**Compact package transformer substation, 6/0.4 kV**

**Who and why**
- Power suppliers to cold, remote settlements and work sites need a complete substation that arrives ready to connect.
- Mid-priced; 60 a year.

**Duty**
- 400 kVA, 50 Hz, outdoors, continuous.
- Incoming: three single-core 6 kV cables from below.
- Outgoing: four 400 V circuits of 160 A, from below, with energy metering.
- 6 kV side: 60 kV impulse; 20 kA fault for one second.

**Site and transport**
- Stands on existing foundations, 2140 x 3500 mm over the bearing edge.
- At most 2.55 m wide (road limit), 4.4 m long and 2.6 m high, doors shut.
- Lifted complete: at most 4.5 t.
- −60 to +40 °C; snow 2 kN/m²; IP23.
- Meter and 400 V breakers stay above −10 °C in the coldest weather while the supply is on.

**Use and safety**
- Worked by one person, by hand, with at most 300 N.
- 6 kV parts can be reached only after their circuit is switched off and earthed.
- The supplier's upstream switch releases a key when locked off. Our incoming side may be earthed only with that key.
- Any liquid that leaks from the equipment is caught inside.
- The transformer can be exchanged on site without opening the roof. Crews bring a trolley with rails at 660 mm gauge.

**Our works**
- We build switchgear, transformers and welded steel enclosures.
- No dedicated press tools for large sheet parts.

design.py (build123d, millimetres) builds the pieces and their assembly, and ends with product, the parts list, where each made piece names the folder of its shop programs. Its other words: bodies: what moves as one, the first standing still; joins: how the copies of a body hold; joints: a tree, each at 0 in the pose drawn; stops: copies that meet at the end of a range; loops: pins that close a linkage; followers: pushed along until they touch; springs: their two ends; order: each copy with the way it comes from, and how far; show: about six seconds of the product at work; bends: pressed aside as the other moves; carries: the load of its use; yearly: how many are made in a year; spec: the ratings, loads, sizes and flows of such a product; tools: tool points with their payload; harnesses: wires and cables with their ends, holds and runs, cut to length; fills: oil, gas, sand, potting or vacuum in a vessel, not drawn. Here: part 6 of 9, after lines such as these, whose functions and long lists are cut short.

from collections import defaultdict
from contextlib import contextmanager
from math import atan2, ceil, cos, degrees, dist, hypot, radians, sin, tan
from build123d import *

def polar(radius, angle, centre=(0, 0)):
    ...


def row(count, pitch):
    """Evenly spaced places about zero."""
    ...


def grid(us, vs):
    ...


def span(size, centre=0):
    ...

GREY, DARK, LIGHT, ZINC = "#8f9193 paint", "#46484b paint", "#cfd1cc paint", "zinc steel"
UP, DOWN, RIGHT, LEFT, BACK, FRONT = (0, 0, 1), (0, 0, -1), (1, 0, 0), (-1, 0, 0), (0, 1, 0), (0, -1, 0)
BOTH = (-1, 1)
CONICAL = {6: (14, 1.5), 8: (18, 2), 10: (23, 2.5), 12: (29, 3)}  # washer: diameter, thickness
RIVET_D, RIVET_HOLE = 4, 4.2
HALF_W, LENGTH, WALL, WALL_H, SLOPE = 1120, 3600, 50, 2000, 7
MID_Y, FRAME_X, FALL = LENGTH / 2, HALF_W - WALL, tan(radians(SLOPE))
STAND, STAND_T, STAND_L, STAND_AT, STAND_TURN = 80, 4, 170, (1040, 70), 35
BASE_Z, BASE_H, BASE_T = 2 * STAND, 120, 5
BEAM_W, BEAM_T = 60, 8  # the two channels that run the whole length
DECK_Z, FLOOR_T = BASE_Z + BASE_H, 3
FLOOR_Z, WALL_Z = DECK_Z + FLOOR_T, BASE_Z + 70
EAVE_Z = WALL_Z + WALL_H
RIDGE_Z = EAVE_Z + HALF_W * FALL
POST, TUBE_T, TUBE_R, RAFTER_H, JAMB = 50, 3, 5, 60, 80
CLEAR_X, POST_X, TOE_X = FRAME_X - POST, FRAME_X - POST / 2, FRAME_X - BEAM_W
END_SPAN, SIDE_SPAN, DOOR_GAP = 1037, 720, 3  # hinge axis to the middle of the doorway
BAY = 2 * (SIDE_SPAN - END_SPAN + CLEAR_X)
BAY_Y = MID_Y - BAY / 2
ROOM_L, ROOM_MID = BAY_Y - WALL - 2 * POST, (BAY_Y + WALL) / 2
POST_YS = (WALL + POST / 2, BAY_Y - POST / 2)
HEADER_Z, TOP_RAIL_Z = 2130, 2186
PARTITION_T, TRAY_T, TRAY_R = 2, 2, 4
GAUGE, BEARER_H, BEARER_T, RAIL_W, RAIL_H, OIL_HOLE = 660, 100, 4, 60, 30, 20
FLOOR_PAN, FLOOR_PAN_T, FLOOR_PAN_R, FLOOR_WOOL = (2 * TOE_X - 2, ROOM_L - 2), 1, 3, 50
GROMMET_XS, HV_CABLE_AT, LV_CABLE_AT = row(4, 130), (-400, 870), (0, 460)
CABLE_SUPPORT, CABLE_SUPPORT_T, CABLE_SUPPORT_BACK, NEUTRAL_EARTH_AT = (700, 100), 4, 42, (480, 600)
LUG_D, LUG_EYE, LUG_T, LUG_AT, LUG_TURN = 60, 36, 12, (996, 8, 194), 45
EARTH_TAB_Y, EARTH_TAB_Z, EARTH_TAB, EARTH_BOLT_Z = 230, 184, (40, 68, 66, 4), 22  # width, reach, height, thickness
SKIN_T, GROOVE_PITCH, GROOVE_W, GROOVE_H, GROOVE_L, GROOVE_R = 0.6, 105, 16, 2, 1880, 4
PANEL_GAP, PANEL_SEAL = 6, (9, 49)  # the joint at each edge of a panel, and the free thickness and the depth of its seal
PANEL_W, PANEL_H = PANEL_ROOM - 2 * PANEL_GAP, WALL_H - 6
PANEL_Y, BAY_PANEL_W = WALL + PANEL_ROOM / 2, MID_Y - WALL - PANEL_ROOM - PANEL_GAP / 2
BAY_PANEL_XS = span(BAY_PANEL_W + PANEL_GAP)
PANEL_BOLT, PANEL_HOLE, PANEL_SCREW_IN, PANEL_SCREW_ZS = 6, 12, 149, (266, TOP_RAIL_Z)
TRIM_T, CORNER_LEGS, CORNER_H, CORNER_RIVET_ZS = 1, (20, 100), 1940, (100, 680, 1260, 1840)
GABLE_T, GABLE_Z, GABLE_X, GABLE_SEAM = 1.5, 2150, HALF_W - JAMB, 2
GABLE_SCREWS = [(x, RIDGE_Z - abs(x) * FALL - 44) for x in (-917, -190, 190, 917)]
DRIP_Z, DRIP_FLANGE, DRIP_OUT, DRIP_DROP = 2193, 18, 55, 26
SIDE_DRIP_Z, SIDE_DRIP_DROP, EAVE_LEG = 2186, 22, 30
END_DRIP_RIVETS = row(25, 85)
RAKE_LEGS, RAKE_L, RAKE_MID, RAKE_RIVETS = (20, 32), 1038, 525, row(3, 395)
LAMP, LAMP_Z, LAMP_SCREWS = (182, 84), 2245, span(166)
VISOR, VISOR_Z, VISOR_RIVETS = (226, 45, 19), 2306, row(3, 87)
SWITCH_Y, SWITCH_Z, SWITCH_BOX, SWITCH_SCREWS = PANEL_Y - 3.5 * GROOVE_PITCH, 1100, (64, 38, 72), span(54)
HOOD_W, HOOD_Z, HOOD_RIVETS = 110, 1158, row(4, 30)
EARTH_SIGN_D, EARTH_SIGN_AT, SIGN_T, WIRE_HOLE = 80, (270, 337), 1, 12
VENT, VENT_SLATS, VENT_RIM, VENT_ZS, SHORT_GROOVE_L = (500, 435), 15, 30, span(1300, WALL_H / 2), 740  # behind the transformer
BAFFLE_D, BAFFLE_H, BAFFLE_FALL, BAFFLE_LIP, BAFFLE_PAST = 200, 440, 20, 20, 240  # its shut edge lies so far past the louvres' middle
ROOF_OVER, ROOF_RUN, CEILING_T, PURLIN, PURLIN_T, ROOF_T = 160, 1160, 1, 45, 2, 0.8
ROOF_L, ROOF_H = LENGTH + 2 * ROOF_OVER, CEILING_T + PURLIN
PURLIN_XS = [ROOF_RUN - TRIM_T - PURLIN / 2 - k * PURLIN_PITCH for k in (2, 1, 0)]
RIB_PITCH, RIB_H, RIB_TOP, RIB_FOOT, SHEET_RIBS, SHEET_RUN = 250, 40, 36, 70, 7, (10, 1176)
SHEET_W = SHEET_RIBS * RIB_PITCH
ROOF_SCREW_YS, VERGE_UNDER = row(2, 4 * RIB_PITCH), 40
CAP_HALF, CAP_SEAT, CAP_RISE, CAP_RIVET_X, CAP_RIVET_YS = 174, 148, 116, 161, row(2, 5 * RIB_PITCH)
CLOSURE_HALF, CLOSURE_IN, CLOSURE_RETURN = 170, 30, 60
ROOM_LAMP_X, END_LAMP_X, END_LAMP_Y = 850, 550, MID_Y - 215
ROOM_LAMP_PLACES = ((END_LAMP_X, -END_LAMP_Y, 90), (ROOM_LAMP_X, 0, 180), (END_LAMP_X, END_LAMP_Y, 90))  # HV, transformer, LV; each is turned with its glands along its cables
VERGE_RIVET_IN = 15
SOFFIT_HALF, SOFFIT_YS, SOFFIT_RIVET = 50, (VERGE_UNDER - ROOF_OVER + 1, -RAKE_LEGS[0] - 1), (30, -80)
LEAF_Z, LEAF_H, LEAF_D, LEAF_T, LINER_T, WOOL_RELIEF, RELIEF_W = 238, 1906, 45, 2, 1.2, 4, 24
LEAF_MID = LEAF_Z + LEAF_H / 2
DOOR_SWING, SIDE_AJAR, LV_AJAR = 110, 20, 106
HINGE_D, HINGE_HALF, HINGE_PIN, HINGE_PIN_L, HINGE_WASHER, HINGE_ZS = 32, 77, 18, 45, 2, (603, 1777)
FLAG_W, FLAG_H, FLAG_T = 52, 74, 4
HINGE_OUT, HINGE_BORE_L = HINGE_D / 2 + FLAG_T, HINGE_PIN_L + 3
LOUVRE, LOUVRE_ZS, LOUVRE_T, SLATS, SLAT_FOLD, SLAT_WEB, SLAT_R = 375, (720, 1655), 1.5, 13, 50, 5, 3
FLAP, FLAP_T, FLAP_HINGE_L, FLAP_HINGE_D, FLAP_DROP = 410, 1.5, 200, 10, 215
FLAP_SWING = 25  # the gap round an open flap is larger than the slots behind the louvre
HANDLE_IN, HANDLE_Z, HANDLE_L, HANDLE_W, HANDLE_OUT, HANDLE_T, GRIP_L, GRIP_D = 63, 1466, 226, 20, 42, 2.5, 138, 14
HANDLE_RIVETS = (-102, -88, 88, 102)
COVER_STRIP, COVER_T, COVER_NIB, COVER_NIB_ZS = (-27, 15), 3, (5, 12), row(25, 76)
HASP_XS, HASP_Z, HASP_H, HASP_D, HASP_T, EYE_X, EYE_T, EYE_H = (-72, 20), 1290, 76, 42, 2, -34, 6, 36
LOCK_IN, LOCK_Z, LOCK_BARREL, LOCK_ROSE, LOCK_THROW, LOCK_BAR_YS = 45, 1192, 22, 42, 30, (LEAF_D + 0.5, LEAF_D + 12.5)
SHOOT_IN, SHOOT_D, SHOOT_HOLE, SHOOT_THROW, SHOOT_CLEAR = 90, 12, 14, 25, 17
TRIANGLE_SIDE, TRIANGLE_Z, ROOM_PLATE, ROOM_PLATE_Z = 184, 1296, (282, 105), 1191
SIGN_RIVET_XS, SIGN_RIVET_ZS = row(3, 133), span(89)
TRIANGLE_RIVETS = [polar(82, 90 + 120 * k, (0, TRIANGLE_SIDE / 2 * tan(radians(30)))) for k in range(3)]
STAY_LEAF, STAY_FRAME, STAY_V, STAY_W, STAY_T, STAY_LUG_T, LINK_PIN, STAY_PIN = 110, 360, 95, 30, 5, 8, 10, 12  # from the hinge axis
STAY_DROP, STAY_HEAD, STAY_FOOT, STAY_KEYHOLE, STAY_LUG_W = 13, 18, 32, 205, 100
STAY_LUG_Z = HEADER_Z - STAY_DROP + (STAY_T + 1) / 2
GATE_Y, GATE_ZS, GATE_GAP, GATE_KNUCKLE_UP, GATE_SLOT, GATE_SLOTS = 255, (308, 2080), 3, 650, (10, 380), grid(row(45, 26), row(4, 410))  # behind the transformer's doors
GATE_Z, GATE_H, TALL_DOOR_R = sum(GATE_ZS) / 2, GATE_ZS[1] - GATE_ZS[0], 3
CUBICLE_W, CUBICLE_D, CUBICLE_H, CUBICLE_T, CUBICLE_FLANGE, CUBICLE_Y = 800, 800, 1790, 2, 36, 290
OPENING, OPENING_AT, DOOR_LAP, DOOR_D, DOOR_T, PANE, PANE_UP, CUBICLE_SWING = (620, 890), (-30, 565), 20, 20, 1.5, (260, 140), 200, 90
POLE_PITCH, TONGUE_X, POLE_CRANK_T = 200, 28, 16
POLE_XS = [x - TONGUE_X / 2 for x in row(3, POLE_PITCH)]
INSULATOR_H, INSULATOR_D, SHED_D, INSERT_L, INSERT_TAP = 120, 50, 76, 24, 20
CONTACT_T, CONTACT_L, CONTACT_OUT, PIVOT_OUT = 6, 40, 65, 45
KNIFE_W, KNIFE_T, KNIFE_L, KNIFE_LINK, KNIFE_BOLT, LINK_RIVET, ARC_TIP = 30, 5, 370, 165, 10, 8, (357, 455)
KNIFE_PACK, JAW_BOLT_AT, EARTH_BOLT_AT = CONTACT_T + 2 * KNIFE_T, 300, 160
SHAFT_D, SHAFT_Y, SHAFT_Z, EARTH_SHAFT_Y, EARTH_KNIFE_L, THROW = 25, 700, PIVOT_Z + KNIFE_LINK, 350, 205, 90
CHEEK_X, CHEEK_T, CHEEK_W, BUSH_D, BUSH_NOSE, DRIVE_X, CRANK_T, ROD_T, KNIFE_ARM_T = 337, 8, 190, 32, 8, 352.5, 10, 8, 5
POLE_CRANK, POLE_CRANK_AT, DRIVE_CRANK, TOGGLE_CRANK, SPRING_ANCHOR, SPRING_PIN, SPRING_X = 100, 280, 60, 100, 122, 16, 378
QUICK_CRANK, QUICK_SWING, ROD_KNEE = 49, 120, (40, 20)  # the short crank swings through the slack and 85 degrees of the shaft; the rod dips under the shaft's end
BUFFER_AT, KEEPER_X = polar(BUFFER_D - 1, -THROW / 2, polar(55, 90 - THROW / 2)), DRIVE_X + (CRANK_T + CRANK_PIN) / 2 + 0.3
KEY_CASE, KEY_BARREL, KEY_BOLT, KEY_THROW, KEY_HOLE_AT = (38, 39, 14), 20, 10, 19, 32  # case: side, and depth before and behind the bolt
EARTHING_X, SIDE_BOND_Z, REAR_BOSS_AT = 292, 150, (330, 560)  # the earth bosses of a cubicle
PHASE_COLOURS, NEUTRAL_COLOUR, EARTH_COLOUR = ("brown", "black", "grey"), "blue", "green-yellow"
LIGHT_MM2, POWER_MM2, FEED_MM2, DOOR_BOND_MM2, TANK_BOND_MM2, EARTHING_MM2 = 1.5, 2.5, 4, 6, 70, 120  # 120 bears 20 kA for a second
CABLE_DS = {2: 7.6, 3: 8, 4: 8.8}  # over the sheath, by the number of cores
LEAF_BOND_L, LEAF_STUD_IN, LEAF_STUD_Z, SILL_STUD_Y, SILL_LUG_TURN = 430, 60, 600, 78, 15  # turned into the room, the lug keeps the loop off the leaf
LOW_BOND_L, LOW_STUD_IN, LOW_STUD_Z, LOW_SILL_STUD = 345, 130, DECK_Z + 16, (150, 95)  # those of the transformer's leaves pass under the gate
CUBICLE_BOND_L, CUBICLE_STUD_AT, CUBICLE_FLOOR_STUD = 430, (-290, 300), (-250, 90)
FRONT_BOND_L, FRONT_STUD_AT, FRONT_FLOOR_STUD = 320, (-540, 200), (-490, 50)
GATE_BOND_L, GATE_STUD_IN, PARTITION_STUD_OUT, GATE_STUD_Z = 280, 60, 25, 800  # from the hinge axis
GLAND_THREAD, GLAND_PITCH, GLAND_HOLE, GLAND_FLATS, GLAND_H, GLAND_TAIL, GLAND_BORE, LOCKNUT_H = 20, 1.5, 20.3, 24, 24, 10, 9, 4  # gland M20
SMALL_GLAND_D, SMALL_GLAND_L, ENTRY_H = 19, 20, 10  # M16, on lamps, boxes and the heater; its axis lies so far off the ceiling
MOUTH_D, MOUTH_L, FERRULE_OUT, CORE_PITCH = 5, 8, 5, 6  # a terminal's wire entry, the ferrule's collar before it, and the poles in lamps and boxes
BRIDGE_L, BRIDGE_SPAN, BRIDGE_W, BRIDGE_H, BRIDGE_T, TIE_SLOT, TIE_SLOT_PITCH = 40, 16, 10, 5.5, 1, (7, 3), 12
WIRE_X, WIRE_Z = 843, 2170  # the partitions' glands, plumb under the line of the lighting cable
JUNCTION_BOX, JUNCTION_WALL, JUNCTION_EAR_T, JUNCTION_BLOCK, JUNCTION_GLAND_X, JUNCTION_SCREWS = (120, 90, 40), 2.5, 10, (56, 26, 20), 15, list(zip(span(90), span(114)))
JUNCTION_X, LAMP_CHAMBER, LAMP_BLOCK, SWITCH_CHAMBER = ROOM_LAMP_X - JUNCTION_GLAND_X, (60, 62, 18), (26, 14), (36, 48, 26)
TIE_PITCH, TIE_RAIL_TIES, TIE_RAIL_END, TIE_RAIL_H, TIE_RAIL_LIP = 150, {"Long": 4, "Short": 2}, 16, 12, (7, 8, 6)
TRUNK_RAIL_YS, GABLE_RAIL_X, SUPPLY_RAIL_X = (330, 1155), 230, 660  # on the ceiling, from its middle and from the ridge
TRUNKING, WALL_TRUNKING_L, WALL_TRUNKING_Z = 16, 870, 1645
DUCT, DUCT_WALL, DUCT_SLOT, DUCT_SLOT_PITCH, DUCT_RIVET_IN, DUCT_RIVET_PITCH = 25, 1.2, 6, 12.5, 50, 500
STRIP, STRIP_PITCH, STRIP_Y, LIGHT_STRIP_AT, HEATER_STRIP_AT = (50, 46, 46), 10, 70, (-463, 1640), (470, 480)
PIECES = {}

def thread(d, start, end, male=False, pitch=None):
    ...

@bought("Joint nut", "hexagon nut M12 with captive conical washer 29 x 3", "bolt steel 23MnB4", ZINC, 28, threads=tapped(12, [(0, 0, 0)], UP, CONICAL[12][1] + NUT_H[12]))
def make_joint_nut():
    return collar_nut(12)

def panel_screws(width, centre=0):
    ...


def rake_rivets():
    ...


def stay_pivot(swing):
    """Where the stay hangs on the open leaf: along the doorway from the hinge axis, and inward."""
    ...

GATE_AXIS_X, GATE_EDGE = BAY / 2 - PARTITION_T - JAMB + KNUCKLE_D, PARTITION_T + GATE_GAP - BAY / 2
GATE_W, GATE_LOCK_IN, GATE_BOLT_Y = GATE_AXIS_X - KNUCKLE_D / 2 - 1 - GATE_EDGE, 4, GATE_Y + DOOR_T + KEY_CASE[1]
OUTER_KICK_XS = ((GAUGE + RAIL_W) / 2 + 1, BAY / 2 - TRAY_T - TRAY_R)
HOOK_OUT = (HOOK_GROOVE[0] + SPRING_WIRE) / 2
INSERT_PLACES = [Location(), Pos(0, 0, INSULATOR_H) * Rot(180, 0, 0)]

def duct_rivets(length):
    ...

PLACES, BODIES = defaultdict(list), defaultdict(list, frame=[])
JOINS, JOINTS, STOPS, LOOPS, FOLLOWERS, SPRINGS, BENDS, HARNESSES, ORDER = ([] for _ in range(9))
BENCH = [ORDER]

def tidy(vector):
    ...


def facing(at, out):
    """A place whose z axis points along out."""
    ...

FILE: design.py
class Unit:
    """A frame of reference on one body. Pieces are put on in the order of assembly, each from its way, with its joins."""

    def __init__(self, place=Location(), body="frame"):
        self.place, self.body = place, body

    def at(self, place=Location(), body=None):
        return Unit(self.place * place, body or self.body)

    def point(self, *point):
        return tidy((self.place * Pos(*point)).position)

    def way(self, way):
        return [round(value, 7) + 0 for value in (self.place * Pos(*way)).position - self.place.position]

    def approach(self, way, travel):
        """A way and a travel, or a list of straight moves from the place outward. The first piece on the bench needs none."""
        if isinstance(way, list):
            return {"path": [self.way(move) for move in way]}
        return {"from": self.way(way), "travel": travel} if BENCH[-1] else {}

    def put(self, name, places=Location(), way=UP, travel=60, **joins):
        """One step. With way None the copies come with the step before, as parts of one bought unit."""
        copies = []
        for place in places if isinstance(places, list) else [places]:
            PLACES[name].append(self.place * place)
            copies.append(f"{name}-{len(PLACES[name])}")
        BODIES[self.body] += copies
        for kind, others in joins.items():
            JOINS.extend([copy, other, kind] for copy in copies for other in others)
        if way is None:
            BENCH[-1][-1]["put"] += copies
        else:
            BENCH[-1].append({"put": list(copies), **self.approach(way, travel)})
        return copies

    def brought_from(self, *moves):
        """Continues the last step's way outward, through an opening."""
        step = BENCH[-1][-1]
        if moves:
            step["path"] = [tidy(Vector(step.pop("from")) * step.pop("travel")), *map(self.way, moves)]

    @contextmanager
    def aside(self, name, way, travel=None):
        """What is put on inside this block is built on the bench, and then comes from that way."""
        BENCH.append([])
        yield
        steps = BENCH.pop()
        BENCH[-1] += [{"group": name, "steps": steps}, {"put": ["@" + name], **self.approach(way, travel)}]

    def standard(self, name, sold_as, points, out, travel):
        PIECES[name] = {"bought": sold_as}
        return self.put(name, [facing(point, out) for point in points], out, travel)

    def nuts(self, d, points, out):
        return self.standard(f"Nut M{d}", f"ISO4032 M{d}", points, out, 2 * d)

    def bolts(self, d, length, points, out, grip=None):
        """Bolts whose heads bear at the points; with a grip, each has a nut."""
        copies = self.standard(f"Bolt M{d}x{length}", f"ISO4017 M{d}x{length}", points, out, length + 2)
        if grip:
            self.nuts(d, [Vector(point) - Vector(out) * grip for point in points], tuple(-Vector(out)))
        return copies

    def joint_bolts(self, d, length, points, out, grip=None):
        """As bolts, for the joints that carry current."""
        name, shank = f"Joint bolt M{d}x{length}", length - CONICAL[d][1]
        PIECES[name] = {"bought": f"hexagon bolt M{d} x {length} with captive conical washer, DIN 6900-5", "material": "bolt steel 23MnB4", "finish": ZINC,
                        "threads": [thread(d, (0, 0, 0), (0, 0, -shank), male=True)]}
        copies = self.put(name, [facing(point, out) for point in points], out, length + 2)
        if grip:
            self.nuts(d, [Vector(point) - Vector(out) * grip for point in points], tuple(-Vector(out)))
        return copies

    def joint_nuts(self, points, out):
        self.put("Joint nut", [facing(point, out) for point in points], out, 32)

    def screws(self, d, length, points, out):
        return self.standard(f"Tapping screw {d}x{length}", f"TAPPING {d}x{length}", points, out, length + 2)

    def rivets(self, grip, points, out):
        return self.standard(f"Rivet {RIVET_D}x{grip:g}", f"RIVET {RIVET_D}x{grip:g}", points, out, 10)

    def joint(self, kind, on, axis, limits, **more):
        """The joint of this unit's body, at its origin."""
        JOINTS.append({"name": self.body, "type": kind, "on": on.body, "moves": self.body, "at": self.point(0, 0, 0), "axis": self.way(axis),
                       **({"range": list(limits)} if limits else {}), **more})

    def stop(self, at, first, second):
        STOPS.append({"joint": self.body, "at": at, "between": [first[0], second[0]]})

    def end(self, copies, by, at, out):
        """Where a wire ends on a copy."""
        return {"on": copies[0], "by": by, "at": self.point(*at), "out": self.way(Vector(out).normalized())}

    def poles(self, copies, at, out, across, pitch=CORE_PITCH, by="ferrule"):
        """A row of terminals, one for each wire."""
        return {**self.end(copies, by, at, out), "row": self.way(across), "pitch": pitch}

    def lug(self, copies, d, at, out, axis=FRONT):
        return {**self.end(copies, f"ring M{d}", at, out), "row": self.way(axis)}

    def hold(self, at, along, **how):
        """A gland or cleat (by), a tie, or else a breakout."""
        return {**{word: copies[0] for word, copies in how.items()}, "at": self.point(*at), "along": self.way(along)}

    def earth_stud(self, d, foot, axis, out, steel):
        """Welds a stud on, and gives the lug on it."""
        stud = self.put("Earth stud" if d == 6 else "Earth boss", facing(foot, axis), axis, weld=steel)
        return self.lug(stud, d, Vector(foot) + Vector(axis) * 0.7 * d, out, axis)

    def tie_bridge(self, foot, out, along, d, steel):
        """Welds a bridge on, and gives the tie for a cable of that diameter."""
        bridge = self.put("Tie bridge", Plane(foot, along, out).location, out, weld=steel)
        return self.hold(Vector(foot) + Vector(out) * (BRIDGE_H + d / 2), along, tie=bridge)

    def tie_rail(self, kind, middle, along, d, steel):
        """Welds a rail under a sheet, and gives its ties in that direction."""
        seat = self.at(Plane(middle, along, DOWN).location)
        rail = seat.put(kind + " tie rail", weld=steel)
        return [seat.hold((x, 0, TIE_RAIL_H + d / 2), RIGHT, tie=rail) for x in row(TIE_RAIL_TIES[kind], TIE_PITCH)]

    def gland(self, at, out, outside=(), inside=()):
        """A gland in a sheet, with the ways on which it and its locknut are brought."""
        gland = self.put("Cable gland", facing(at, out), out)
        self.brought_from(*outside)
        self.put("Gland locknut", facing(Vector(at) - Vector(out) * CUBICLE_T, -Vector(out)), tuple(-Vector(out)))
        self.brought_from(*inside)
        return self.hold(Vector(at) + Vector(out) * GLAND_H / 2, out, by=gland)


class Harness:
    """It is laid after the last step so far. Its corners are points of its unit."""

    def __init__(self, name, unit=Unit()):
        self.unit, self.ends, self.holds, self.runs = unit, {}, {}, []
        self.entry = {"name": name, "after": BENCH[-1][-1]["put"][0], "ends": self.ends, "holds": self.holds, "runs": self.runs}
        HARNESSES.append(self.entry)

    def end(self, name, terminal):
        self.ends[name] = terminal
        return name

    def held(self, hold):
        name = f"h{len(self.holds) + 1}"
        self.holds[name] = hold
        return name

    def hold(self, at, along, **how):
        return self.held(self.unit.hold(at, along, **how))

    def dress(self, first, *onward, duct=None, **more):
        """Wires that are bent by hand at the corners between the ends and holds."""
        via = [first, 0]
        for stop in onward:
            via += [stop, 0] if isinstance(stop, str) else [self.unit.point(*stop)]
        self.runs.append({"via": via[:-1], "dressed": True, **({"in": duct[0]} if duct else {}), **more})

    def wire(self, net, start, finish, size, amps=0, pin=1):
        self.entry.setdefault("wires", []).append([net, f"{start}.{pin}", f"{finish}.{pin}", size, *[amps] * bool(amps)])

    def cable(self, start, finish, cores, amps):
        """Sheathed, with a core for each net, terminal and colour."""
        listed = [[net, pole, pole, colour, *[amps] * (net != "PE")] for net, pole, colour in cores]
        self.entry["cables"] = [{"kind": f"{len(cores)}x{LIGHT_MM2} silicone cable", "d": CABLE_DS[len(cores)], "from": start, "to": finish, "cores": listed}]

    def hang(self, *stops):
        """A cable from hold to hold, each span as long as the easy curve between them."""
        via = [stops[0]]
        for pair in zip(stops, stops[1:]):
            places = [{**self.ends, **self.holds}[name] for name in pair]
            start, finish = [Vector(place["at"]) + Vector(place.get("out", (0, 0, 0))) * FERRULE_OUT * (place.get("by") == "ferrule") for place in places]
            chord, ways = finish - start, [Vector(place.get("out") or place["along"]) for place in places]
            leave, arrive = [way * chord.length * (0.39 if way.dot(chord) > 0 else -0.39) for way in ways]
            via += [round(Edge.make_bezier(start, start + leave, finish - arrive, finish).length + 0.4), pair[1]]
        self.runs.append(via)


def flex(mm2, colour):
    return f"{mm2} mm2 silicone flex {colour}"


def bond(name, mm2, length, first, second, *points):
    """An earth lead with a crimped lug at each end."""
    lead = Harness(name + " bond")
    lead.runs.append([lead.end("part", first), length, *points, lead.end("earth", second)])
    lead.wire("PE", "part", "earth", flex(mm2, EARTH_COLOUR))


def lay_cable(name, cores, amps, first, holds, last):
    """From one named row of terminals through the holds to another."""
    lead = Harness(name)
    lead.hang(lead.end(*first), *map(lead.held, holds), lead.end(*last))
    lead.cable(first[0], last[0], cores, amps)


def placed(name, piece):
    return [place * piece for place in PLACES[name]]


KIOSK = Unit()


ENDS = [KIOSK, KIOSK.at(Pos(0, LENGTH, 0) * Rot(0, 0, 180))]  # each gable as seen from outside: x to the right, y inward
HV_END, LV_END = ENDS
DOOR_SIDE, BLIND_SIDE = [end.at(Pos(HALF_W, MID_Y, 0) * Rot(0, 0, 90)) for end in ENDS]
SLOPES = [end.at(Pos(0, MID_Y, RIDGE_Z) * Rot(0, SLOPE, 0)) for end in ENDS]
CEILING = SLOPES[0]
BOARD = LV_END.at(Pos(0, CUBICLE_Y, FLOOR_Z))
FRAME = defaultdict(list)  # copies that later pieces are welded to
WIRING = {}  # devices, lugs, ties and glands that later harnesses use


def handed(side):
    return Rot(0, 0, 90 - 90 * side)


def weld_floor_studs(end):
    """The welded base is the earthing bar, and each lug has a stud of its own on it. The incomer's rear boss is for the screens of the site's cables."""
    floor = FRAME[end, "floor"]
    if end is LV_END:
        WIRING["neutral boss"] = end.earth_stud(12, (*NEUTRAL_EARTH_AT, FLOOR_Z), UP, LEFT, floor)
        WIRING["panel front stud"] = BOARD.earth_stud(6, (*FRONT_FLOOR_STUD, 0), UP, RIGHT, floor)
        return
    for hand in BOTH:
        cubicle = end.at(Pos(hand * CUBICLE_W / 2, CUBICLE_Y, FLOOR_Z))
        WIRING["front boss", hand] = cubicle.earth_stud(12, (-hand * EARTHING_X, EARTH_SHAFT_Y, 0), UP, FRONT, floor)
        WIRING["rear boss", hand] = cubicle.earth_stud(12, (-hand * REAR_BOSS_AT[0], REAR_BOSS_AT[1], 0), UP, FRONT, floor)
        WIRING["door stud", hand] = cubicle.earth_stud(6, (hand * CUBICLE_FLOOR_STUD[0], CUBICLE_FLOOR_STUD[1], 0), UP, (hand, 0, 0), floor)


def weld_ceiling(steel):
    """The rails for the lighting cables are spot welded on while it lies on the bench."""
    with CEILING.aside("lamp ceiling", UP, 60):
        sheet = CEILING.put("Lamp ceiling sheet", weld=steel)
        for end, side in zip(ENDS, BOTH):
            WIRING["trunk ties", end] = [CEILING.tie_rail("Long", (ROOM_LAMP_X, side * y, 0), (0, side, 0), CABLE_DS[4], sheet) for y in TRUNK_RAIL_YS]
            WIRING["gable ties", end] = CEILING.tie_rail("Short", (GABLE_RAIL_X, side * END_LAMP_Y, 0), RIGHT, CABLE_DS[3], sheet)
        WIRING["supply ties"] = CEILING.tie_rail("Short", (SUPPLY_RAIL_X, MID_Y - CUBICLE_Y - STRIP_Y, 0), RIGHT, CABLE_DS[3], sheet)
    return sheet


def build_frame():
    """MAG welded in a jig."""
    beam_z = BASE_Z + BASE_H / 2
    pan = KIOSK.put("Oil tray", Pos(0, MID_Y, BASE_Z))
    blind = BLIND_SIDE.put("Bay channel", Pos(0, WALL, beam_z), FRONT, 80, weld=pan)
    bearers = FRAME["bearers"] = KIOSK.put("Rail bearer", [Pos(0, y, DECK_Z - BEAM_T - BEARER_H / 2) for y in span(GAUGE, MID_Y)], RIGHT, 2200, weld=blind)
    sill = DOOR_SIDE.put("Sill channel", Pos(0, WALL, beam_z), FRONT, 80, weld=pan + bearers)
    for y, bearer in zip(span(GAUGE, MID_Y), bearers):
        FRAME["rails"] += KIOSK.put("Transformer rail", Pos(0, y, DECK_Z - BEAM_T), weld=[bearer])
    for name, xs in (("Middle kick plate", [0]), ("Outer kick plate", span(sum(OUTER_KICK_XS)))):
        DOOR_SIDE.put(name, [Pos(x, GATE_Y + DOOR_D / 2, 0) for x in xs], UP, 150, weld=pan)
    for end, floor, cables, channels in zip(ENDS, ("HV floor", "LV floor"), (HV_CABLE_AT, LV_CABLE_AT), (blind + sill, sill + blind)):
        inner = end.put("Inner channel", Pos(0, BAY_Y, beam_z) * Rot(0, 0, 180), UP, 150, weld=pan + channels)
        for side, beam in zip(BOTH, channels):
            FRAME[end, side, 1] = end.put("Inner post", Pos(side * POST_X, POST_YS[1], DECK_Z) * handed(side), weld=[beam])
            FRAME[end, side, 0] = end.put("Post", Pos(side * POST_X, POST_YS[0], BASE_Z) * handed(side), FRONT, weld=[beam])
        outer = end.put("Cross channel", Pos(0, WALL, beam_z), FRONT, weld=FRAME[end, -1, 0] + FRAME[end, 1, 0])
        FRAME[end, "channel"] = channels[1:]
        side = 1 if end is HV_END else -1
        end.put("Wall flashing", Pos(side * HALF_W, PANEL_Y + WALL / 2, WALL_Z) * Rot(0, 0, 90 * side), (side, 0, 0), weld=[channels[side > 0]])
        FRAME[end, "floor"] = end.put(floor, Pos(0, 0, DECK_Z), UP, 2100, weld=inner + outer + channels)
        end.put("Cable support", Pos(cables[0], cables[1] + CABLE_SUPPORT_BACK, FLOOR_Z), weld=FRAME[end, "floor"])
        weld_floor_studs(end)
        with end.aside(floor + " insulation", DOWN, 200):
            end.put(floor + " pan", Pos(0, ROOM_MID, DECK_Z - FLOOR_WOOL - FLOOR_PAN_T) * Rot(90, 0, 0), weld=FRAME[end, "floor"])  # stitch welds
            end.put(floor + " wool", Pos(0, 0, DECK_Z - FLOOR_WOOL))
        for side in BOTH:
            end.put("Lifting lug", Pos(side * LUG_AT[0], *LUG_AT[1:]) * Rot(0, 0, 90 - side * LUG_TURN) * Rot(90 - 90 * side, 0, 0), FRONT, weld=FRAME[end, side, 0])
            under = outer
            for level in (1.5, 0.5):  # tacked on for the shop floor, cut off on site
                under = end.put("Stand tube", Pos(side * STAND_AT[0], STAND_AT[1], level * STAND) * Rot(0, 0, side * STAND_TURN), DOWN, weld=under)
    BLIND_SIDE.put("Bay flashing", Pos(0, 0, WALL_Z), FRONT, weld=blind)
    for end in ENDS:
        FRAME[end, "header"] = end.put("End header", Pos(0, POST_YS[0], HEADER_Z + POST / 2), FRONT, weld=FRAME[end, -1, 0] + FRAME[end, 1, 0])
        for k, y in enumerate(POST_YS):
            mate = []
            for side in BOTH:
                mate = end.put("Rafter", Pos(0, y, RIDGE_Z) * handed(side) * Rot(0, SLOPE, 0), UP, 200, weld=FRAME[end, side, k] + mate)
                FRAME["rafters", side if end is HV_END else -side] += mate
        for side in BOTH:
            FRAME[end, "top rails"] += end.put("Top rail", Pos(side * POST_X, ROOM_MID, TOP_RAIL_Z) * Rot(0, 90 - 90 * side, 0) * Rot(0, 0, 90), UP, 100, weld=FRAME[end, side, 0] + FRAME[end, side, 1])
            FRAME[end, "jambs"] += end.put("Corner jamb", Pos(side * (HALF_W - JAMB / 2), WALL / 2, WALL_Z) * handed(side), FRONT, weld=FRAME[end, side, 0])
    WIRING["switch tie"] = HV_END.tie_bridge((CLEAR_X, SWITCH_Y, TOP_RAIL_Z), LEFT, UP, CABLE_DS[2], FRAME[HV_END, "top rails"][1:])
    for end, name in zip(ENDS, ("HV partition", "LV partition")):
        FRAME[end, "partition"] = end.put(name, Pos(0, BAY_Y, 0), UP, 2200, weld=FRAME[end, -1, 1] + FRAME[end, 1, 1] + FRAME[end, "floor"])
    FRAME[DOOR_SIDE, "floor"] = sill
    door_posts = FRAME[HV_END, 1, 1] + FRAME[LV_END, -1, 1]
    BLIND_SIDE.put("Bay top rail", Pos(0, POST_YS[0], TOP_RAIL_Z), FRONT, weld=FRAME[HV_END, -1, 1] + FRAME[LV_END, 1, 1])
    for y, post in zip((POST_YS[1], LENGTH - POST_YS[1]), FRAME[LV_END, 1, 1] + FRAME[HV_END, -1, 1]):
        LV_END.put("Purlin bracket", Pos(FRAME_X, y, RIDGE_Z - FRAME_X * FALL), RIGHT, weld=[post])
    FRAME[DOOR_SIDE, "header"] = DOOR_SIDE.put("Side header", Pos(0, POST_YS[0], HEADER_Z + POST / 2), FRONT, weld=door_posts)
    for side, post in zip(BOTH, door_posts):
        FRAME[DOOR_SIDE, "jambs"] += DOOR_SIDE.put("Side jamb", Pos(side * (SIDE_SPAN + DOOR_GAP + JAMB / 2), WALL / 2, WALL_Z), FRONT, 80, weld=[post])
    lintel = DOOR_SIDE.put("Lintel", Pos(0, WALL / 2, EAVE_Z - JAMB / 2), FRONT, weld=FRAME[DOOR_SIDE, "jambs"])
    DOOR_SIDE.put("Side drip strip", Pos(0, 0, SIDE_DRIP_Z), FRONT, weld=lintel)  # stitch welds
    for slope, side in zip(SLOPES, (1, -1)):
        steel = FRAME["rafters", side] + FRAME[CEILING][:1]  # plug welds, and a tight seam along the ridge
        ceiling = weld_ceiling(steel) if slope is CEILING else slope.put("Ceiling sheet", weld=steel)
        FRAME[slope] = ceiling + slope.put("Purlin", [Pos(x, 0, CEILING_T + PURLIN / 2) for x in PURLIN_XS], weld=ceiling)


def fit_duct(seat, name, length, sheet):
    """It is riveted from the back of the sheet."""
    duct = seat.put(name, way=FRONT, travel=120)
    seat.rivets(sheet + DUCT_WALL, [(x, sheet, 0) for x in duct_rivets(length)], BACK)
    return duct


def fit_panel(wall, kind, width, sealed=BOTH):
    with wall.aside(f"wall panel {sum('group' in step for step in ORDER)}", FRONT, 80):
        liner = wall.put(kind + " liner")
        if kind == "Entry wall":
            seat = wall.at(Pos(SWITCH_Y - PANEL_Y, WALL, WALL_TRUNKING_Z - WALL_Z) * Rot(0, 0, 180) * Rot(0, -90, 0))
            WIRING["Wall trunking"] = fit_duct(seat, "Wall trunking", WALL_TRUNKING_L, SKIN_T)
        core = wall.put(kind + " insulation", way=FRONT, glue=liner)
        if kind == "Bay wall":
            core += wall.put("Wall louvre", [Pos(0, SKIN_T, z) for z in VENT_ZS], FRONT)
        skin = wall.put(kind + " skin", way=FRONT, glue=core)
        for side in sealed:
            wall.put("Panel seal", Pos(side * (width + PANEL_GAP) / 2, 0, 0), (side, 0, 0), 20, glue=core[:1])
        if kind == "Entry wall":
            WIRING["switch sleeve"] = wall.put("Wall sleeve", Pos(SWITCH_Y - PANEL_Y, 0, SWITCH_Z - WALL_Z), BACK, glue=liner)
    wall.put("Panel bolt", [facing((x, 0, z - WALL_Z), FRONT) for x, z in grid(panel_screws(width), PANEL_SCREW_ZS)], FRONT, 62)
    return skin


def fit_drip(wall, name, rivets, behind):
    wall.put(name, way=FRONT)
    wall.rivets(TRIM_T + behind, [(x, -TRIM_T, 0) for x in rivets], FRONT)


def fit_lamp(wall, name, *way_in, way=FRONT):
    lamp = wall.put(name, way=way)
    wall.brought_from(*way_in)
    wall.screws(4.2, 19, [(x, -10, 0) for x in LAMP_SCREWS], FRONT)
    wall.brought_from(*way_in)
    return lamp


def clad():
    for x in BAY_PANEL_XS:
        fit_panel(BLIND_SIDE.at(Pos(x, 0, WALL_Z)), "Bay wall", BAY_PANEL_W, [1] * (x < 0))
    for end in ENDS:
        for side in BOTH:
            kind = "Entry wall" if end is HV_END and side > 0 else "Wall"
            skin = fit_panel(end.at(Pos(side * HALF_W, PANEL_Y, WALL_Z) * Rot(0, 0, 90 * side)), kind, PANEL_W)
            end.put("Corner trim", Pos(side * HALF_W, 0, WALL_Z + CORNER_H / 2) * Rot(0, 90 - 90 * side, 0), (side, 0, 0))
            end.rivets(TRIM_T + TUBE_T, [(side * (HALF_W + TRIM_T), WALL / 2, WALL_Z + z) for z in CORNER_RIVET_ZS], (side, 0, 0))
        end.put("Earth sign", facing((HALF_W, *EARTH_SIGN_AT), RIGHT), RIGHT, glue=skin)
        terminal = Vector(FRAME_X + EARTH_TAB[1], EARTH_TAB_Y, EARTH_TAB_Z + EARTH_BOLT_Z)
        with end.aside(f"earth terminal {ENDS.index(end) + 1}", RIGHT, 80):
            tab = end.put("Earth tab", Pos(FRAME_X, EARTH_TAB_Y, EARTH_TAB_Z), weld=FRAME[end, "channel"])
            end.put("Weld nut", facing(terminal - Vector(EARTH_TAB[3], 0, 0), LEFT), LEFT, weld=tab)
        end.put("Earth bolt", facing(terminal, RIGHT), RIGHT)
        with end.aside(f"gable {ENDS.index(end) + 1}", FRONT, 250):
            rakes = [Pos(0, 0, RIDGE_Z) * Rot(0, side * SLOPE, 0) * Pos(side * RAKE_MID, 0, 0) for side in BOTH]
            plate = end.put("Gable plate" if end is HV_END else "LV gable plate")
            if end is HV_END:
                fit_drip(end.at(Pos(0, 0, DRIP_Z)), "End drip strip", END_DRIP_RIVETS, GABLE_T)
                fit_drip(end.at(Pos(0, 0, VISOR_Z)), "Lamp visor", VISOR_RIVETS, GABLE_T)
                end.put("Rake trim", rakes, FRONT)
                end.rivets(TRIM_T + GABLE_T, [(x, -TRIM_T, z) for x, z in rake_rivets()], FRONT)
            else:
                end.put("LV drip strip", Pos(0, 0, DRIP_Z), FRONT, weld=plate)  # stitch welds
                end.put("LV lamp visor", Pos(0, 0, VISOR_Z), FRONT, weld=plate)
                end.put("LV rake trim", rakes, FRONT, weld=plate)
            WIRING["gable lamp", end] = fit_lamp(end.at(Pos(0, 0, LAMP_Z)), "Lamp", way=Vector(0, -VISOR[1], -VISOR[2]).normalized())  # up under the visor
            slab = end.put("Gable insulation", way=BACK, glue=plate)
            WIRING["gable sleeve", end] = end.put("Wall sleeve", Pos(0, 0, LAMP_Z), BACK, glue=slab)
        end.put("Gable bolt", [facing((x, 0, z), FRONT) for x, z in GABLE_SCREWS], FRONT, 62)
    wall = HV_END.at(Pos(HALF_W, SWITCH_Y, 0) * Rot(0, 0, 90))
    WIRING["Light switch"] = wall.put("Light switch", Pos(0, 0, SWITCH_Z), FRONT)
    wall.screws(4.2, 19, [(x, -10, SWITCH_Z) for x in SWITCH_SCREWS], FRONT)
    fit_drip(wall.at(Pos(0, 0, HOOD_Z)), "Rain hood", HOOD_RIVETS, SKIN_T)


def cover_roof():
    """All that is tacked goes on before the foam."""
    verges = []
    for slope, hv_end in zip(SLOPES, span(ROOF_L - 2 * VERGE_RIVET_IN)):
        purlins = FRAME[slope][1:]
        slope.put("Eave fascia", way=RIGHT, weld=purlins[-1:])
        verges += slope.put("Right verge fascia", Pos(0, -ROOF_L / 2, 0), FRONT, 200, weld=purlins)
        verges += slope.put("Left verge fascia", Pos(0, ROOF_L / 2, 0), BACK, 200, weld=purlins)
        slope.rivets(TRIM_T + CEILING_T + PURLIN_T, [(PURLIN_XS[-1], hv_end, -TRIM_T)], DOWN)  # at the LV end the hole takes a plug weld
    for end, slope, pair in zip(ENDS, SLOPES, (verges[::3], verges[1:3])):
        end.put("Soffit strip", Pos(0, 0, RIDGE_Z), DOWN, 20)
        slope.rivets(CEILING_T + TRIM_T, [(SOFFIT_RIVET[0], SOFFIT_RIVET[1] - MID_Y, -TRIM_T)], DOWN)
        end.put("Ridge closure", Pos(0, CLOSURE_IN - ROOF_OVER, RIDGE_Z), weld=pair)
    for slope in SLOPES:
        for a, b in zip(PURLIN_XS, PURLIN_XS[1:]):
            slope.put("Roof insulation", Pos((a + b) / 2, 0, CEILING_T + PURLIN / 2), glue=FRAME[slope][:1])
        for middle in span(SHEET_W)[::-1]:
            slope.put("Roof sheet", Pos(0, middle, ROOF_H))
            slope.put("Roofing screw", [Pos(x, middle + y, ROOF_H + ROOF_T) for x, y in grid(PURLIN_XS, ROOF_SCREW_YS)], UP, 21)
    KIOSK.put("Ridge cap", Pos(0, MID_Y, RIDGE_Z))
    for slope in SLOPES:
        slope.rivets(ROOF_T + TRIM_T, [(CAP_RIVET_X, middle + y, ROOF_H + RIB_H + ROOF_T + TRIM_T) for middle in span(SHEET_W) for y in CAP_RIVET_YS], UP)


def light_rooms():
    """Each entry of a lamp or box is kept for its cable: the terminals, and the gland before them."""
    for room, (x, y, turn), doorway in zip((HV_END, DOOR_SIDE, LV_END), ROOM_LAMP_PLACES, (LEFT, LEFT, RIGHT)):
        seat = CEILING.at(Pos(x, y, 0) * Rot(0, 0, turn) * Rot(90, 0, 0))
        lamp = fit_lamp(seat, "Room lamp", (0, -400, 0), Vector(doorway) * 1000)
        for side in BOTH:
            WIRING["lamp", room, side] = cable_entry(seat, lamp, (0, -ENTRY_H, 0), (0, 0, side), RIGHT, LAMP_BLOCK[1], LAMP[1])
    for end, side, name in zip(ENDS, BOTH, ("Switch junction box", "Supply junction box")):
        seat, way_in = CEILING.at(Pos(JUNCTION_X, side * END_LAMP_Y, 0)), [(0, 0, -400), (0, side * 1000, 0)]
        box = seat.put(name, way=way_in)
        seat.screws(4.2, 19, [(x, y, -JUNCTION_EAR_T) for x, y in JUNCTION_SCREWS], DOWN)
        seat.brought_from(*way_in)
        for hand in BOTH:
            WIRING["box end", end, hand] = cable_entry(seat, box, (0, 0, -ENTRY_H), (hand, 0, 0), BACK, JUNCTION_BLOCK[0], JUNCTION_BOX[0])
            WIRING["box side", end, hand] = cable_entry(seat, box, (hand * JUNCTION_GLAND_X, 0, -ENTRY_H), (0, -side, 0), LEFT, JUNCTION_BLOCK[1], JUNCTION_BOX[1])


def cable_entry(seat, copies, middle, out, across, terminal_w, case_w):
    terminals, gland = [Vector(middle) + Vector(out) * width / 2 for width in (terminal_w, case_w + SMALL_GLAND_L)]
    return seat.poles(copies, terminals, out, across), seat.hold(gland, out, by=copies)


def fit_sign(seat, kind, rivets, skin, riveted):
    """A bonded label covers and seals the leaf's rivet holes."""
    if riveted:
        seat.put(kind + " sign", way=FRONT)
        seat.rivets(SIGN_T + LEAF_T, [(x, -SIGN_T, z) for x, z in rivets], FRONT)
    else:
        seat.put(kind + " label", way=FRONT, glue=skin)


def fit_flap(leaf, liner, kind, name, z):
    drawn = FLAP_SWING * (kind == "Side")
    axis = Pos(0, LEAF_D + FLAP_HINGE_D / 2, z - FLAP_DROP)
    flap = leaf.at(axis * Rot(-drawn, 0, 0), name)
    base = leaf.put("End flap hinge", axis, BACK, weld=liner)
    wing = flap.put("End flap hinge wing", way=None)
    plate = flap.put("Winter flap", Pos(0, -FLAP_HINGE_D / 2, 0), UP, 30, weld=wing)
    flap.joint("hinge", leaf, LEFT, (-drawn, FLAP_SWING - drawn), holds_by=wing + base)
    flap.stop(-drawn, plate, liner)
    flap.stop(FLAP_SWING - drawn, wing, base)


def fit_shoot_bolt(leaf, liner, name, place):
    bolt = leaf.at(place * Pos(0, 0, SHOOT_THROW), name)
    guide = leaf.put("Shoot guide", place, BACK, weld=liner)
    rod = bolt.put("Shoot rod", way=None)
    bolt.joint("slide", leaf, DOWN, (0, SHOOT_THROW), holds_by=rod + guide)
    for at in (0, SHOOT_THROW):
        bolt.stop(at, rod, guide)


def fit_lock(leaf, liner, name, keys):
    bolt = leaf.at(body=name)
    case = leaf.put("Lock case", way=BACK, weld=liner)
    bar = bolt.put("Lock bar", way=None)
    leaf.put("Lock rose", way=FRONT)
    if keys:
        leaf.put("Lock keys", way=FRONT)
    bolt.joint("slide", leaf, LEFT, (0, LOCK_THROW), holds_by=bar + case)
    for at in (0, LOCK_THROW):
        bolt.stop(at, bar, case)

def hang_leaf(doorway, room, kind, reach, side, ajar):
    """The left leaf (side -1) is passive; the right one overlaps it. Its fixed hinge flags are welded on with the leaf in place."""
    role = "active" if side > 0 else "passive"
    name = f"{room} {role} door"
    pivot = doorway.at(Pos(side * reach, -HINGE_OUT, 0))
    door = pivot.at(Rot(0, 0, side * ajar), name)
    edge = door.at(Pos(-side * reach, HINGE_OUT, 0))  # at the meeting line
    leaf = edge.at(Pos(side * reach / 2, 0, 0))
    flag_x, flag_z = side * (FLAG_W / 2 - 2), (HINGE_HALF + HINGE_WASHER) / 2
    stay_z, seat = HEADER_Z - STAY_DROP, Pos(-side * STAY_LEAF, STAY_V, STAY_LUG_Z) * Rot(0, 180, 0)
    with doorway.aside(name, FRONT, 600):
        skin = leaf.put(f"{kind} {role} leaf", Pos(0, 0, LEAF_MID))
        leaf.put("Louvre grille", [Pos(0, LEAF_T, z) for z in LOUVRE_ZS], BACK, weld=skin)  # stitch welds
        lug = door.put("Stay lug", seat, BACK, weld=skin)
        if side > 0:
            strip = edge.put("Cover strip", Pos(0, 0, LEAF_MID), FRONT, weld=skin)  # stitch welds
            edge.put("Padlock hood", Pos(0, -COVER_T, HASP_Z), FRONT, weld=strip)
        else:
            edge.put("Padlock eye", Pos(EYE_X, 0, HASP_Z), FRONT, weld=skin)
        for z in HINGE_ZS:
            flag = door.put("Hinge flag", Pos(-flag_x, HINGE_OUT, z + flag_z), FRONT, weld=skin)
            door.put("Hinge socket", Pos(0, 0, z + HINGE_WASHER / 2), FRONT, weld=flag)
        handle = edge.at(Pos(side * HANDLE_IN, 0, HANDLE_Z))
        handle.put("Handle strap", way=FRONT)
        handle.rivets(HANDLE_T + LEAF_T, [(0, -HANDLE_T, z) for z in HANDLE_RIVETS], FRONT)
        fit_sign(leaf.at(Pos(0, 0, TRIANGLE_Z)), "Warning", TRIANGLE_RIVETS, skin, room == "HV" or name == "transformer passive door")
        if side > 0:
            fit_sign(leaf.at(Pos(0, 0, ROOM_PLATE_Z)), "Room", grid(SIGN_RIVET_XS, SIGN_RIVET_ZS), skin, room == "HV")
        leaf.put(kind + " leaf wool", Pos(0, 0, LEAF_MID), BACK)  # the liner shuts it in
        liner = leaf.put(f"{kind} {role} liner", Pos(0, 0, LEAF_MID), BACK, weld=skin + lug)
        for z, level in zip(LOUVRE_ZS, ("low", "high")):
            fit_flap(leaf, liner, kind, f"{room} {role} {level} flap", z)
        if side > 0:
            fit_lock(edge.at(Pos(LOCK_IN, 0, LOCK_Z)), liner, room + " lock", keys=room == "HV")
        else:
            fit_shoot_bolt(edge, liner, room + " low shoot", Pos(-SHOOT_IN, POST_YS[0], FLOOR_Z + SHOOT_CLEAR))
            fit_shoot_bolt(edge, liner, room + " high shoot", Pos(-SHOOT_IN, POST_YS[0], HEADER_Z - SHOOT_CLEAR) * Rot(0, 180, 0))
        inset, z, out = (LOW_STUD_IN, LOW_STUD_Z, (side, 0, 0)) if kind == "Side" else (LEAF_STUD_IN, LEAF_STUD_Z, DOWN)
        stud = door.earth_stud(6, (-side * inset, HINGE_OUT + LEAF_D, z), BACK, out, liner)
        for z in HINGE_ZS:
            pivot.put("Hinge washer", Pos(0, 0, z), DOWN, 10)
            pin = pivot.put("Hinge pin", Pos(0, 0, z - HINGE_WASHER / 2), DOWN)
            pivot.put("Hinge flag", Pos(flag_x, HINGE_OUT, z - flag_z), DOWN, 80, weld=pin + [FRAME[doorway, "jambs"][side > 0]])
    u, v = stay_pivot(ajar)
    turn = degrees(atan2(STAY_V - v, -side * (STAY_FRAME - u)))
    stay = pivot.at(Pos(-side * u, v, stay_z) * Rot(0, 0, turn), f"{room} {role} stay")
    onward = [(0, 0, -20), (*polar(2600, 90 - turn), 0)] if kind == "Side" else [(0, 0, -150)] + [(0, -side * 100, 0), (-1000, 0, 0)] * (not ajar)
    bar = stay.put("Door stay", way=[(dist((u, v), (STAY_FRAME, STAY_V)) - STAY_KEYHOLE, 0, 0)] + onward)  # behind a shut leaf it comes through the wall's frame
    door.put("Link screw", seat, DOWN)
    first = {f"{room} active door": DOOR_SWING - ajar} if side < 0 else {f"{room} passive door": -ajar} if ajar else {}
    door.joint("hinge", doorway, (0, 0, side), (-ajar, DOOR_SWING - ajar), **({"after": first} if first else {}))
    door.stop(DOOR_SWING - ajar, bar, FRAME[doorway, "stay pin", side])
    stay.joint("hinge", door, UP, None)
    bond(name, DOOR_BOND_MM2, LOW_BOND_L if kind == "Side" else LEAF_BOND_L, stud, WIRING["sill stud", doorway, side])
    LOOPS.append({"between": [stay.body, "frame"], "type": "slot", "at": pivot.point(-side * STAY_FRAME, STAY_V, stay_z), "axis": UP, "along": stay.way(RIGHT)})


GATE_LOCK_SEAT = DOOR_SIDE.at(Pos(GATE_EDGE + GATE_LOCK_IN, GATE_BOLT_Y, GATE_Z) * Rot(0, 180, 0))


def hang_gate():
    """It opens only when the transformer is switched off and earthed, and it keeps the key until it is shut on its catch and locked again."""
    plane = DOOR_SIDE.at(Pos(0, GATE_Y, GATE_Z))
    post = plane.put("Gate post", Pos((BAY - JAMB) / 2 - PARTITION_T, DOOR_D + POST / 2, 0), FRONT, 400, weld=FRAME[LV_END, "partition"])
    studs = DOOR_SIDE.at(Pos(GATE_AXIS_X, GATE_Y, GATE_STUD_Z))
    wall_stud = studs.earth_stud(6, (BAY / 2 - PARTITION_T - GATE_AXIS_X, -PARTITION_STUD_OUT, 0), LEFT, DOWN, FRAME[LV_END, "partition"])
    studs.brought_from((0, -400, 0))
    axis = plane.at(Pos(GATE_AXIS_X, 0, 0) * Rot(0, 180, 0))
    gate, knuckles = axis.at(body="transformer gate"), [Pos(0, 0, z) for z in span(2 * GATE_KNUCKLE_UP)]
    reach = GATE_AXIS_X - GATE_EDGE
    with axis.aside(gate.body, [(-KEY_THROW, 0, 0), (0, -500, 0)]):
        leaf = gate.put("Transformer gate", Pos(reach - GATE_W / 2, 0, 0) * Rot(0, 180, 0))
        stud = studs.at(body=gate.body).earth_stud(6, (-GATE_STUD_IN, 0, 0), FRONT, DOWN, leaf)
        wings = gate.put("Cubicle hinge wing", knuckles, LEFT, weld=leaf)
        hinges = axis.put("Cubicle hinge", knuckles, None, weld=post)
        doors = {f"transformer {role} door": DOOR_SWING - SIDE_AJAR for role in ("active", "passive")}
        keyed = {**dict(earthing_steps("feeder")), "feeder key lock": KEY_THROW, **doors}
        gate.at(knuckles[0]).joint("hinge", axis, DOWN, (0, CUBICLE_SWING), after={**keyed, **GATE_FLAPS_SHUT, "gate key lock": -KEY_THROW})
        fit_key_lock(GATE_LOCK_SEAT.at(body=gate.body), "gate key lock", leaf, True, BACK, "Gate lock", after=keyed)
    gate.stop(CUBICLE_SWING, wings, hinges)
    bond(gate.body, DOOR_BOND_MM2, GATE_BOND_L, stud, wall_stud)


def guard_bay():
    """These come in from the side without doors, before its wall is clad."""
    partitions = FRAME[HV_END, "partition"] + FRAME[LV_END, "partition"]
    GATE_LOCK_SEAT.put("Gate lock catch", way=BACK, travel=2 * HALF_W, weld=partitions[:1])
    DOOR_SIDE.put("Gate transom", way=BACK, travel=2 * HALF_W, weld=partitions)  # stitch welds
    low, high = [WALL_Z + z for z in VENT_ZS]
    BLIND_SIDE.put("Louvre baffle", [Pos(0, 0, low + BAFFLE_PAST) * Rot(0, 180, 0), Pos(0, 0, high - BAFFLE_PAST)], FRONT, 300, weld=partitions)
    for end, side in zip(ENDS, (1, -1)):  # once the transom beside them is welded
        over_baffle = [(-side * WIRE_X, 0, 0), (0, 0, -50), (-side * 1200, 0, 0)]
        WIRING["partition gland", end] = end.gland((side * WIRE_X, BAY_Y, WIRE_Z), FRONT, [(0, -200, -100), (side * 600, 0, 0)], over_baffle)


def hang_doors():
    for doorway, room, kind, reach, ajar in ((HV_END, "HV", "End", END_SPAN, 0), (DOOR_SIDE, "transformer", "Side", SIDE_SPAN, SIDE_AJAR), (LV_END, "LV", "End", END_SPAN, LV_AJAR)):
        for side in BOTH:
            inset, y, z, out = (*LOW_SILL_STUD, DECK_Z, (side, 1, 0)) if kind == "Side" else (LEAF_STUD_IN, SILL_STUD_Y, FLOOR_Z, (*polar(1, 90 + side * (90 - SILL_LUG_TURN)), 0))
            WIRING["sill stud", doorway, side] = doorway.earth_stud(6, (side * (reach - inset), y, z), UP, out, FRAME[doorway, "floor"])
            doorway.brought_from((0, -600, 0))
            FRAME[doorway, "stay pin", side] = doorway.put("Stay pin", Pos(side * (reach - STAY_FRAME), STAY_V - HINGE_OUT, HEADER_Z), FRONT, 200, weld=FRAME[doorway, "header"])
        doorway.put(kind + " door seal", Pos(0, 0, LEAF_MID), FRONT, glue=FRAME[doorway, "header"])
        for side in BOTH:
            hang_leaf(doorway, room, kind, reach, side, ajar)


HV_DOORS_OPEN = {"HV active door": DOOR_SWING, "HV passive door": DOOR_SWING}
GATE_FLAPS_SHUT = {f"transformer {role} {level} flap": -FLAP_SWING for role, level in grid(("active", "passive"), ("low", "high"))}


def fit_insulators(unit, points, out, behind, way=None):
    """Post insulators that stand out from a wall of that thickness."""
    for point in points:
        seat = unit.at(facing(point, out))
        with unit.aside(f"insulator {len(PLACES['Post insulator']) + 1}", way or out, 10):
            seat.put("Post insulator", travel=INSULATOR_H + 10, overmould=seat.put("Insulator insert", INSERT_PLACES))
    unit.bolts(10, 20, [Vector(point) - Vector(out) * behind for point in points], tuple(-Vector(out)))


def spring_knives(knives, z):
    """A shoulder bolt through the twin knives, with the contact spring under its head and the nut tight on its shoulder."""
    knives.put("Contact spring", facing((KNIFE_PACK / 2, 0, z), RIGHT), RIGHT, 10)
    knives.put("Knife bolt", facing((-KNIFE_PACK / 2, 0, z), RIGHT), RIGHT, 45)
    knives.put("Knife nut", facing((-KNIFE_PACK / 2, 0, z), LEFT), LEFT, 16)


def build_shaft(cubicle, name, hand, cheek, y, z, lean, rails):
    """A shaft with its cranks and cheeks. It turns back to open the load switch (lean 1), or forward to earth (-1). The drive is at one end, the toggle at the other."""
    seat = cubicle.at(Pos(0, y, z))
    shaft, cranked, toggle_at = seat.at(body=name + " shaft"), Rot(90 + lean * THROW / 2, 0, 0), polar(TOGGLE_CRANK, 90 + lean * THROW / 2)
    with cubicle.aside(name + " shaft", (hand, 0, 0), 850):
        bar = shaft.put("Switch shaft" if lean > 0 else "Earthing shaft", cranked * handed(hand))
        for x in POLE_XS:
            if lean > 0:
                hub = shaft.at(Pos(x + TONGUE_X / 2, 0, 0) * cranked * Rot(-90, 0, 0))
                hub.put("Crank pin", press=bar + hub.put("Pole crank", way=RIGHT, travel=600))
            else:
                shaft.put("Earthing knife", [Pos(x + TONGUE_X + side * (CONTACT_T + KNIFE_T) / 2, 0, 0) * handed(-side) for side in BOTH], RIGHT, 600, solder=bar)  # silver brazed
        if lean < 0:
            for x in POLE_XS:
                spring_knives(shaft.at(Pos(x + TONGUE_X, 0, 0)), -EARTH_BOLT_AT)
            boss = shaft.at(Pos(-hand * EARTHING_X, 0, 0) * Rot(90 - THROW / 2, 0, 0))  # its lead hangs in front, away from the poles
            WIRING["shaft boss", hand] = boss.earth_stud(12, (0, 0, SHAFT_D / 2), UP, FRONT, bar)
        for side in (hand, -hand):
            with seat.aside(f"{name} cheek {1 + (side > 0)}", (side, 0, 0), 60):
                plate = seat.put(cheek, Pos(side * (CHEEK_X + CHEEK_T / 2), 0, 0), weld=rails)
                seat.put("Shaft bush", facing((side * (CHEEK_X + CHEEK_T), 0, 0), (side, 0, 0)), (side, 0, 0), 20, press=plate)
            FRAME[cubicle, "cheeks", side] += plate
        seat.put("Toggle pin", Pos(-hand * SPRING_X, 0, -SPRING_ANCHOR) * handed(-hand), (-hand, 0, 0), weld=plate)
        end = Pos(hand * DRIVE_X, 0, 0) * cranked * Rot(180, 0, 0)
        if lean > 0:
            driver, dog = seat.at(body=name + " crank"), shaft.at(end).put("Crank pin", press=bar)
            FOLLOWERS.append({"joint": shaft.body, "between": dog + driver.put("Quick crank", end * Rot((QUICK_SWING - THROW) / 2, 0, 0), (hand, 0, 0)), "pushed": True})
            shaft.at(Pos(hand * KEEPER_X, 0, 0) * cranked * Rot(90, 0, 0)).put("Keeper pin", way=DOWN, press=bar)
            driver.joint("hinge", cubicle, RIGHT, None)
        else:
            driver = shaft
            shaft.at(end).put("Crank pin", press=bar + shaft.put("Drive crank", end, (hand, 0, 0)))
        with seat.aside(name + " toggle", (-hand, 0, 0), 60):
            arm = shaft.put("Toggle crank", Pos(-hand * DRIVE_X, 0, 0) * cranked)
            pin = shaft.put("Toggle pin", Pos(-hand * SPRING_X, *toggle_at) * handed(-hand), (-hand, 0, 0), weld=arm)
        shaft.at(Pos(-hand * DRIVE_X, 0, 0) * cranked).put("Crank pin", press=bar + arm)
        if lean > 0:
            BENDS.append(seat.put("Switch buffer", facing((-hand * (CHEEK_X + CHEEK_T), *BUFFER_AT), (-hand, 0, 0)), (-hand, 0, 0)) + arm)
        foot, head = Vector(-hand * SPRING_X, 0, -SPRING_ANCHOR), Vector(-hand * SPRING_X, *toggle_at)
        along = (head - foot).normalized()
        foot, head = foot - along * HOOK_OUT, head + along * HOOK_OUT
        spring = seat.put("Toggle spring", Plane(foot, along.cross(Vector(RIGHT)), along).location, (-hand, 0, 0), 40)
    SPRINGS.append({"copy": spring[0], "from": ["frame", seat.point(*foot)], "to": [shaft.body, seat.point(*head)]})
    shaft.joint("hinge", cubicle, RIGHT, None)
    return driver, pin, plate


def heading(start, end):
    """Turns a rod from along y to the line between two points (y, z)."""
    return Rot(degrees(atan2(end[1] - start[1], end[0] - start[0])), 0, 0)
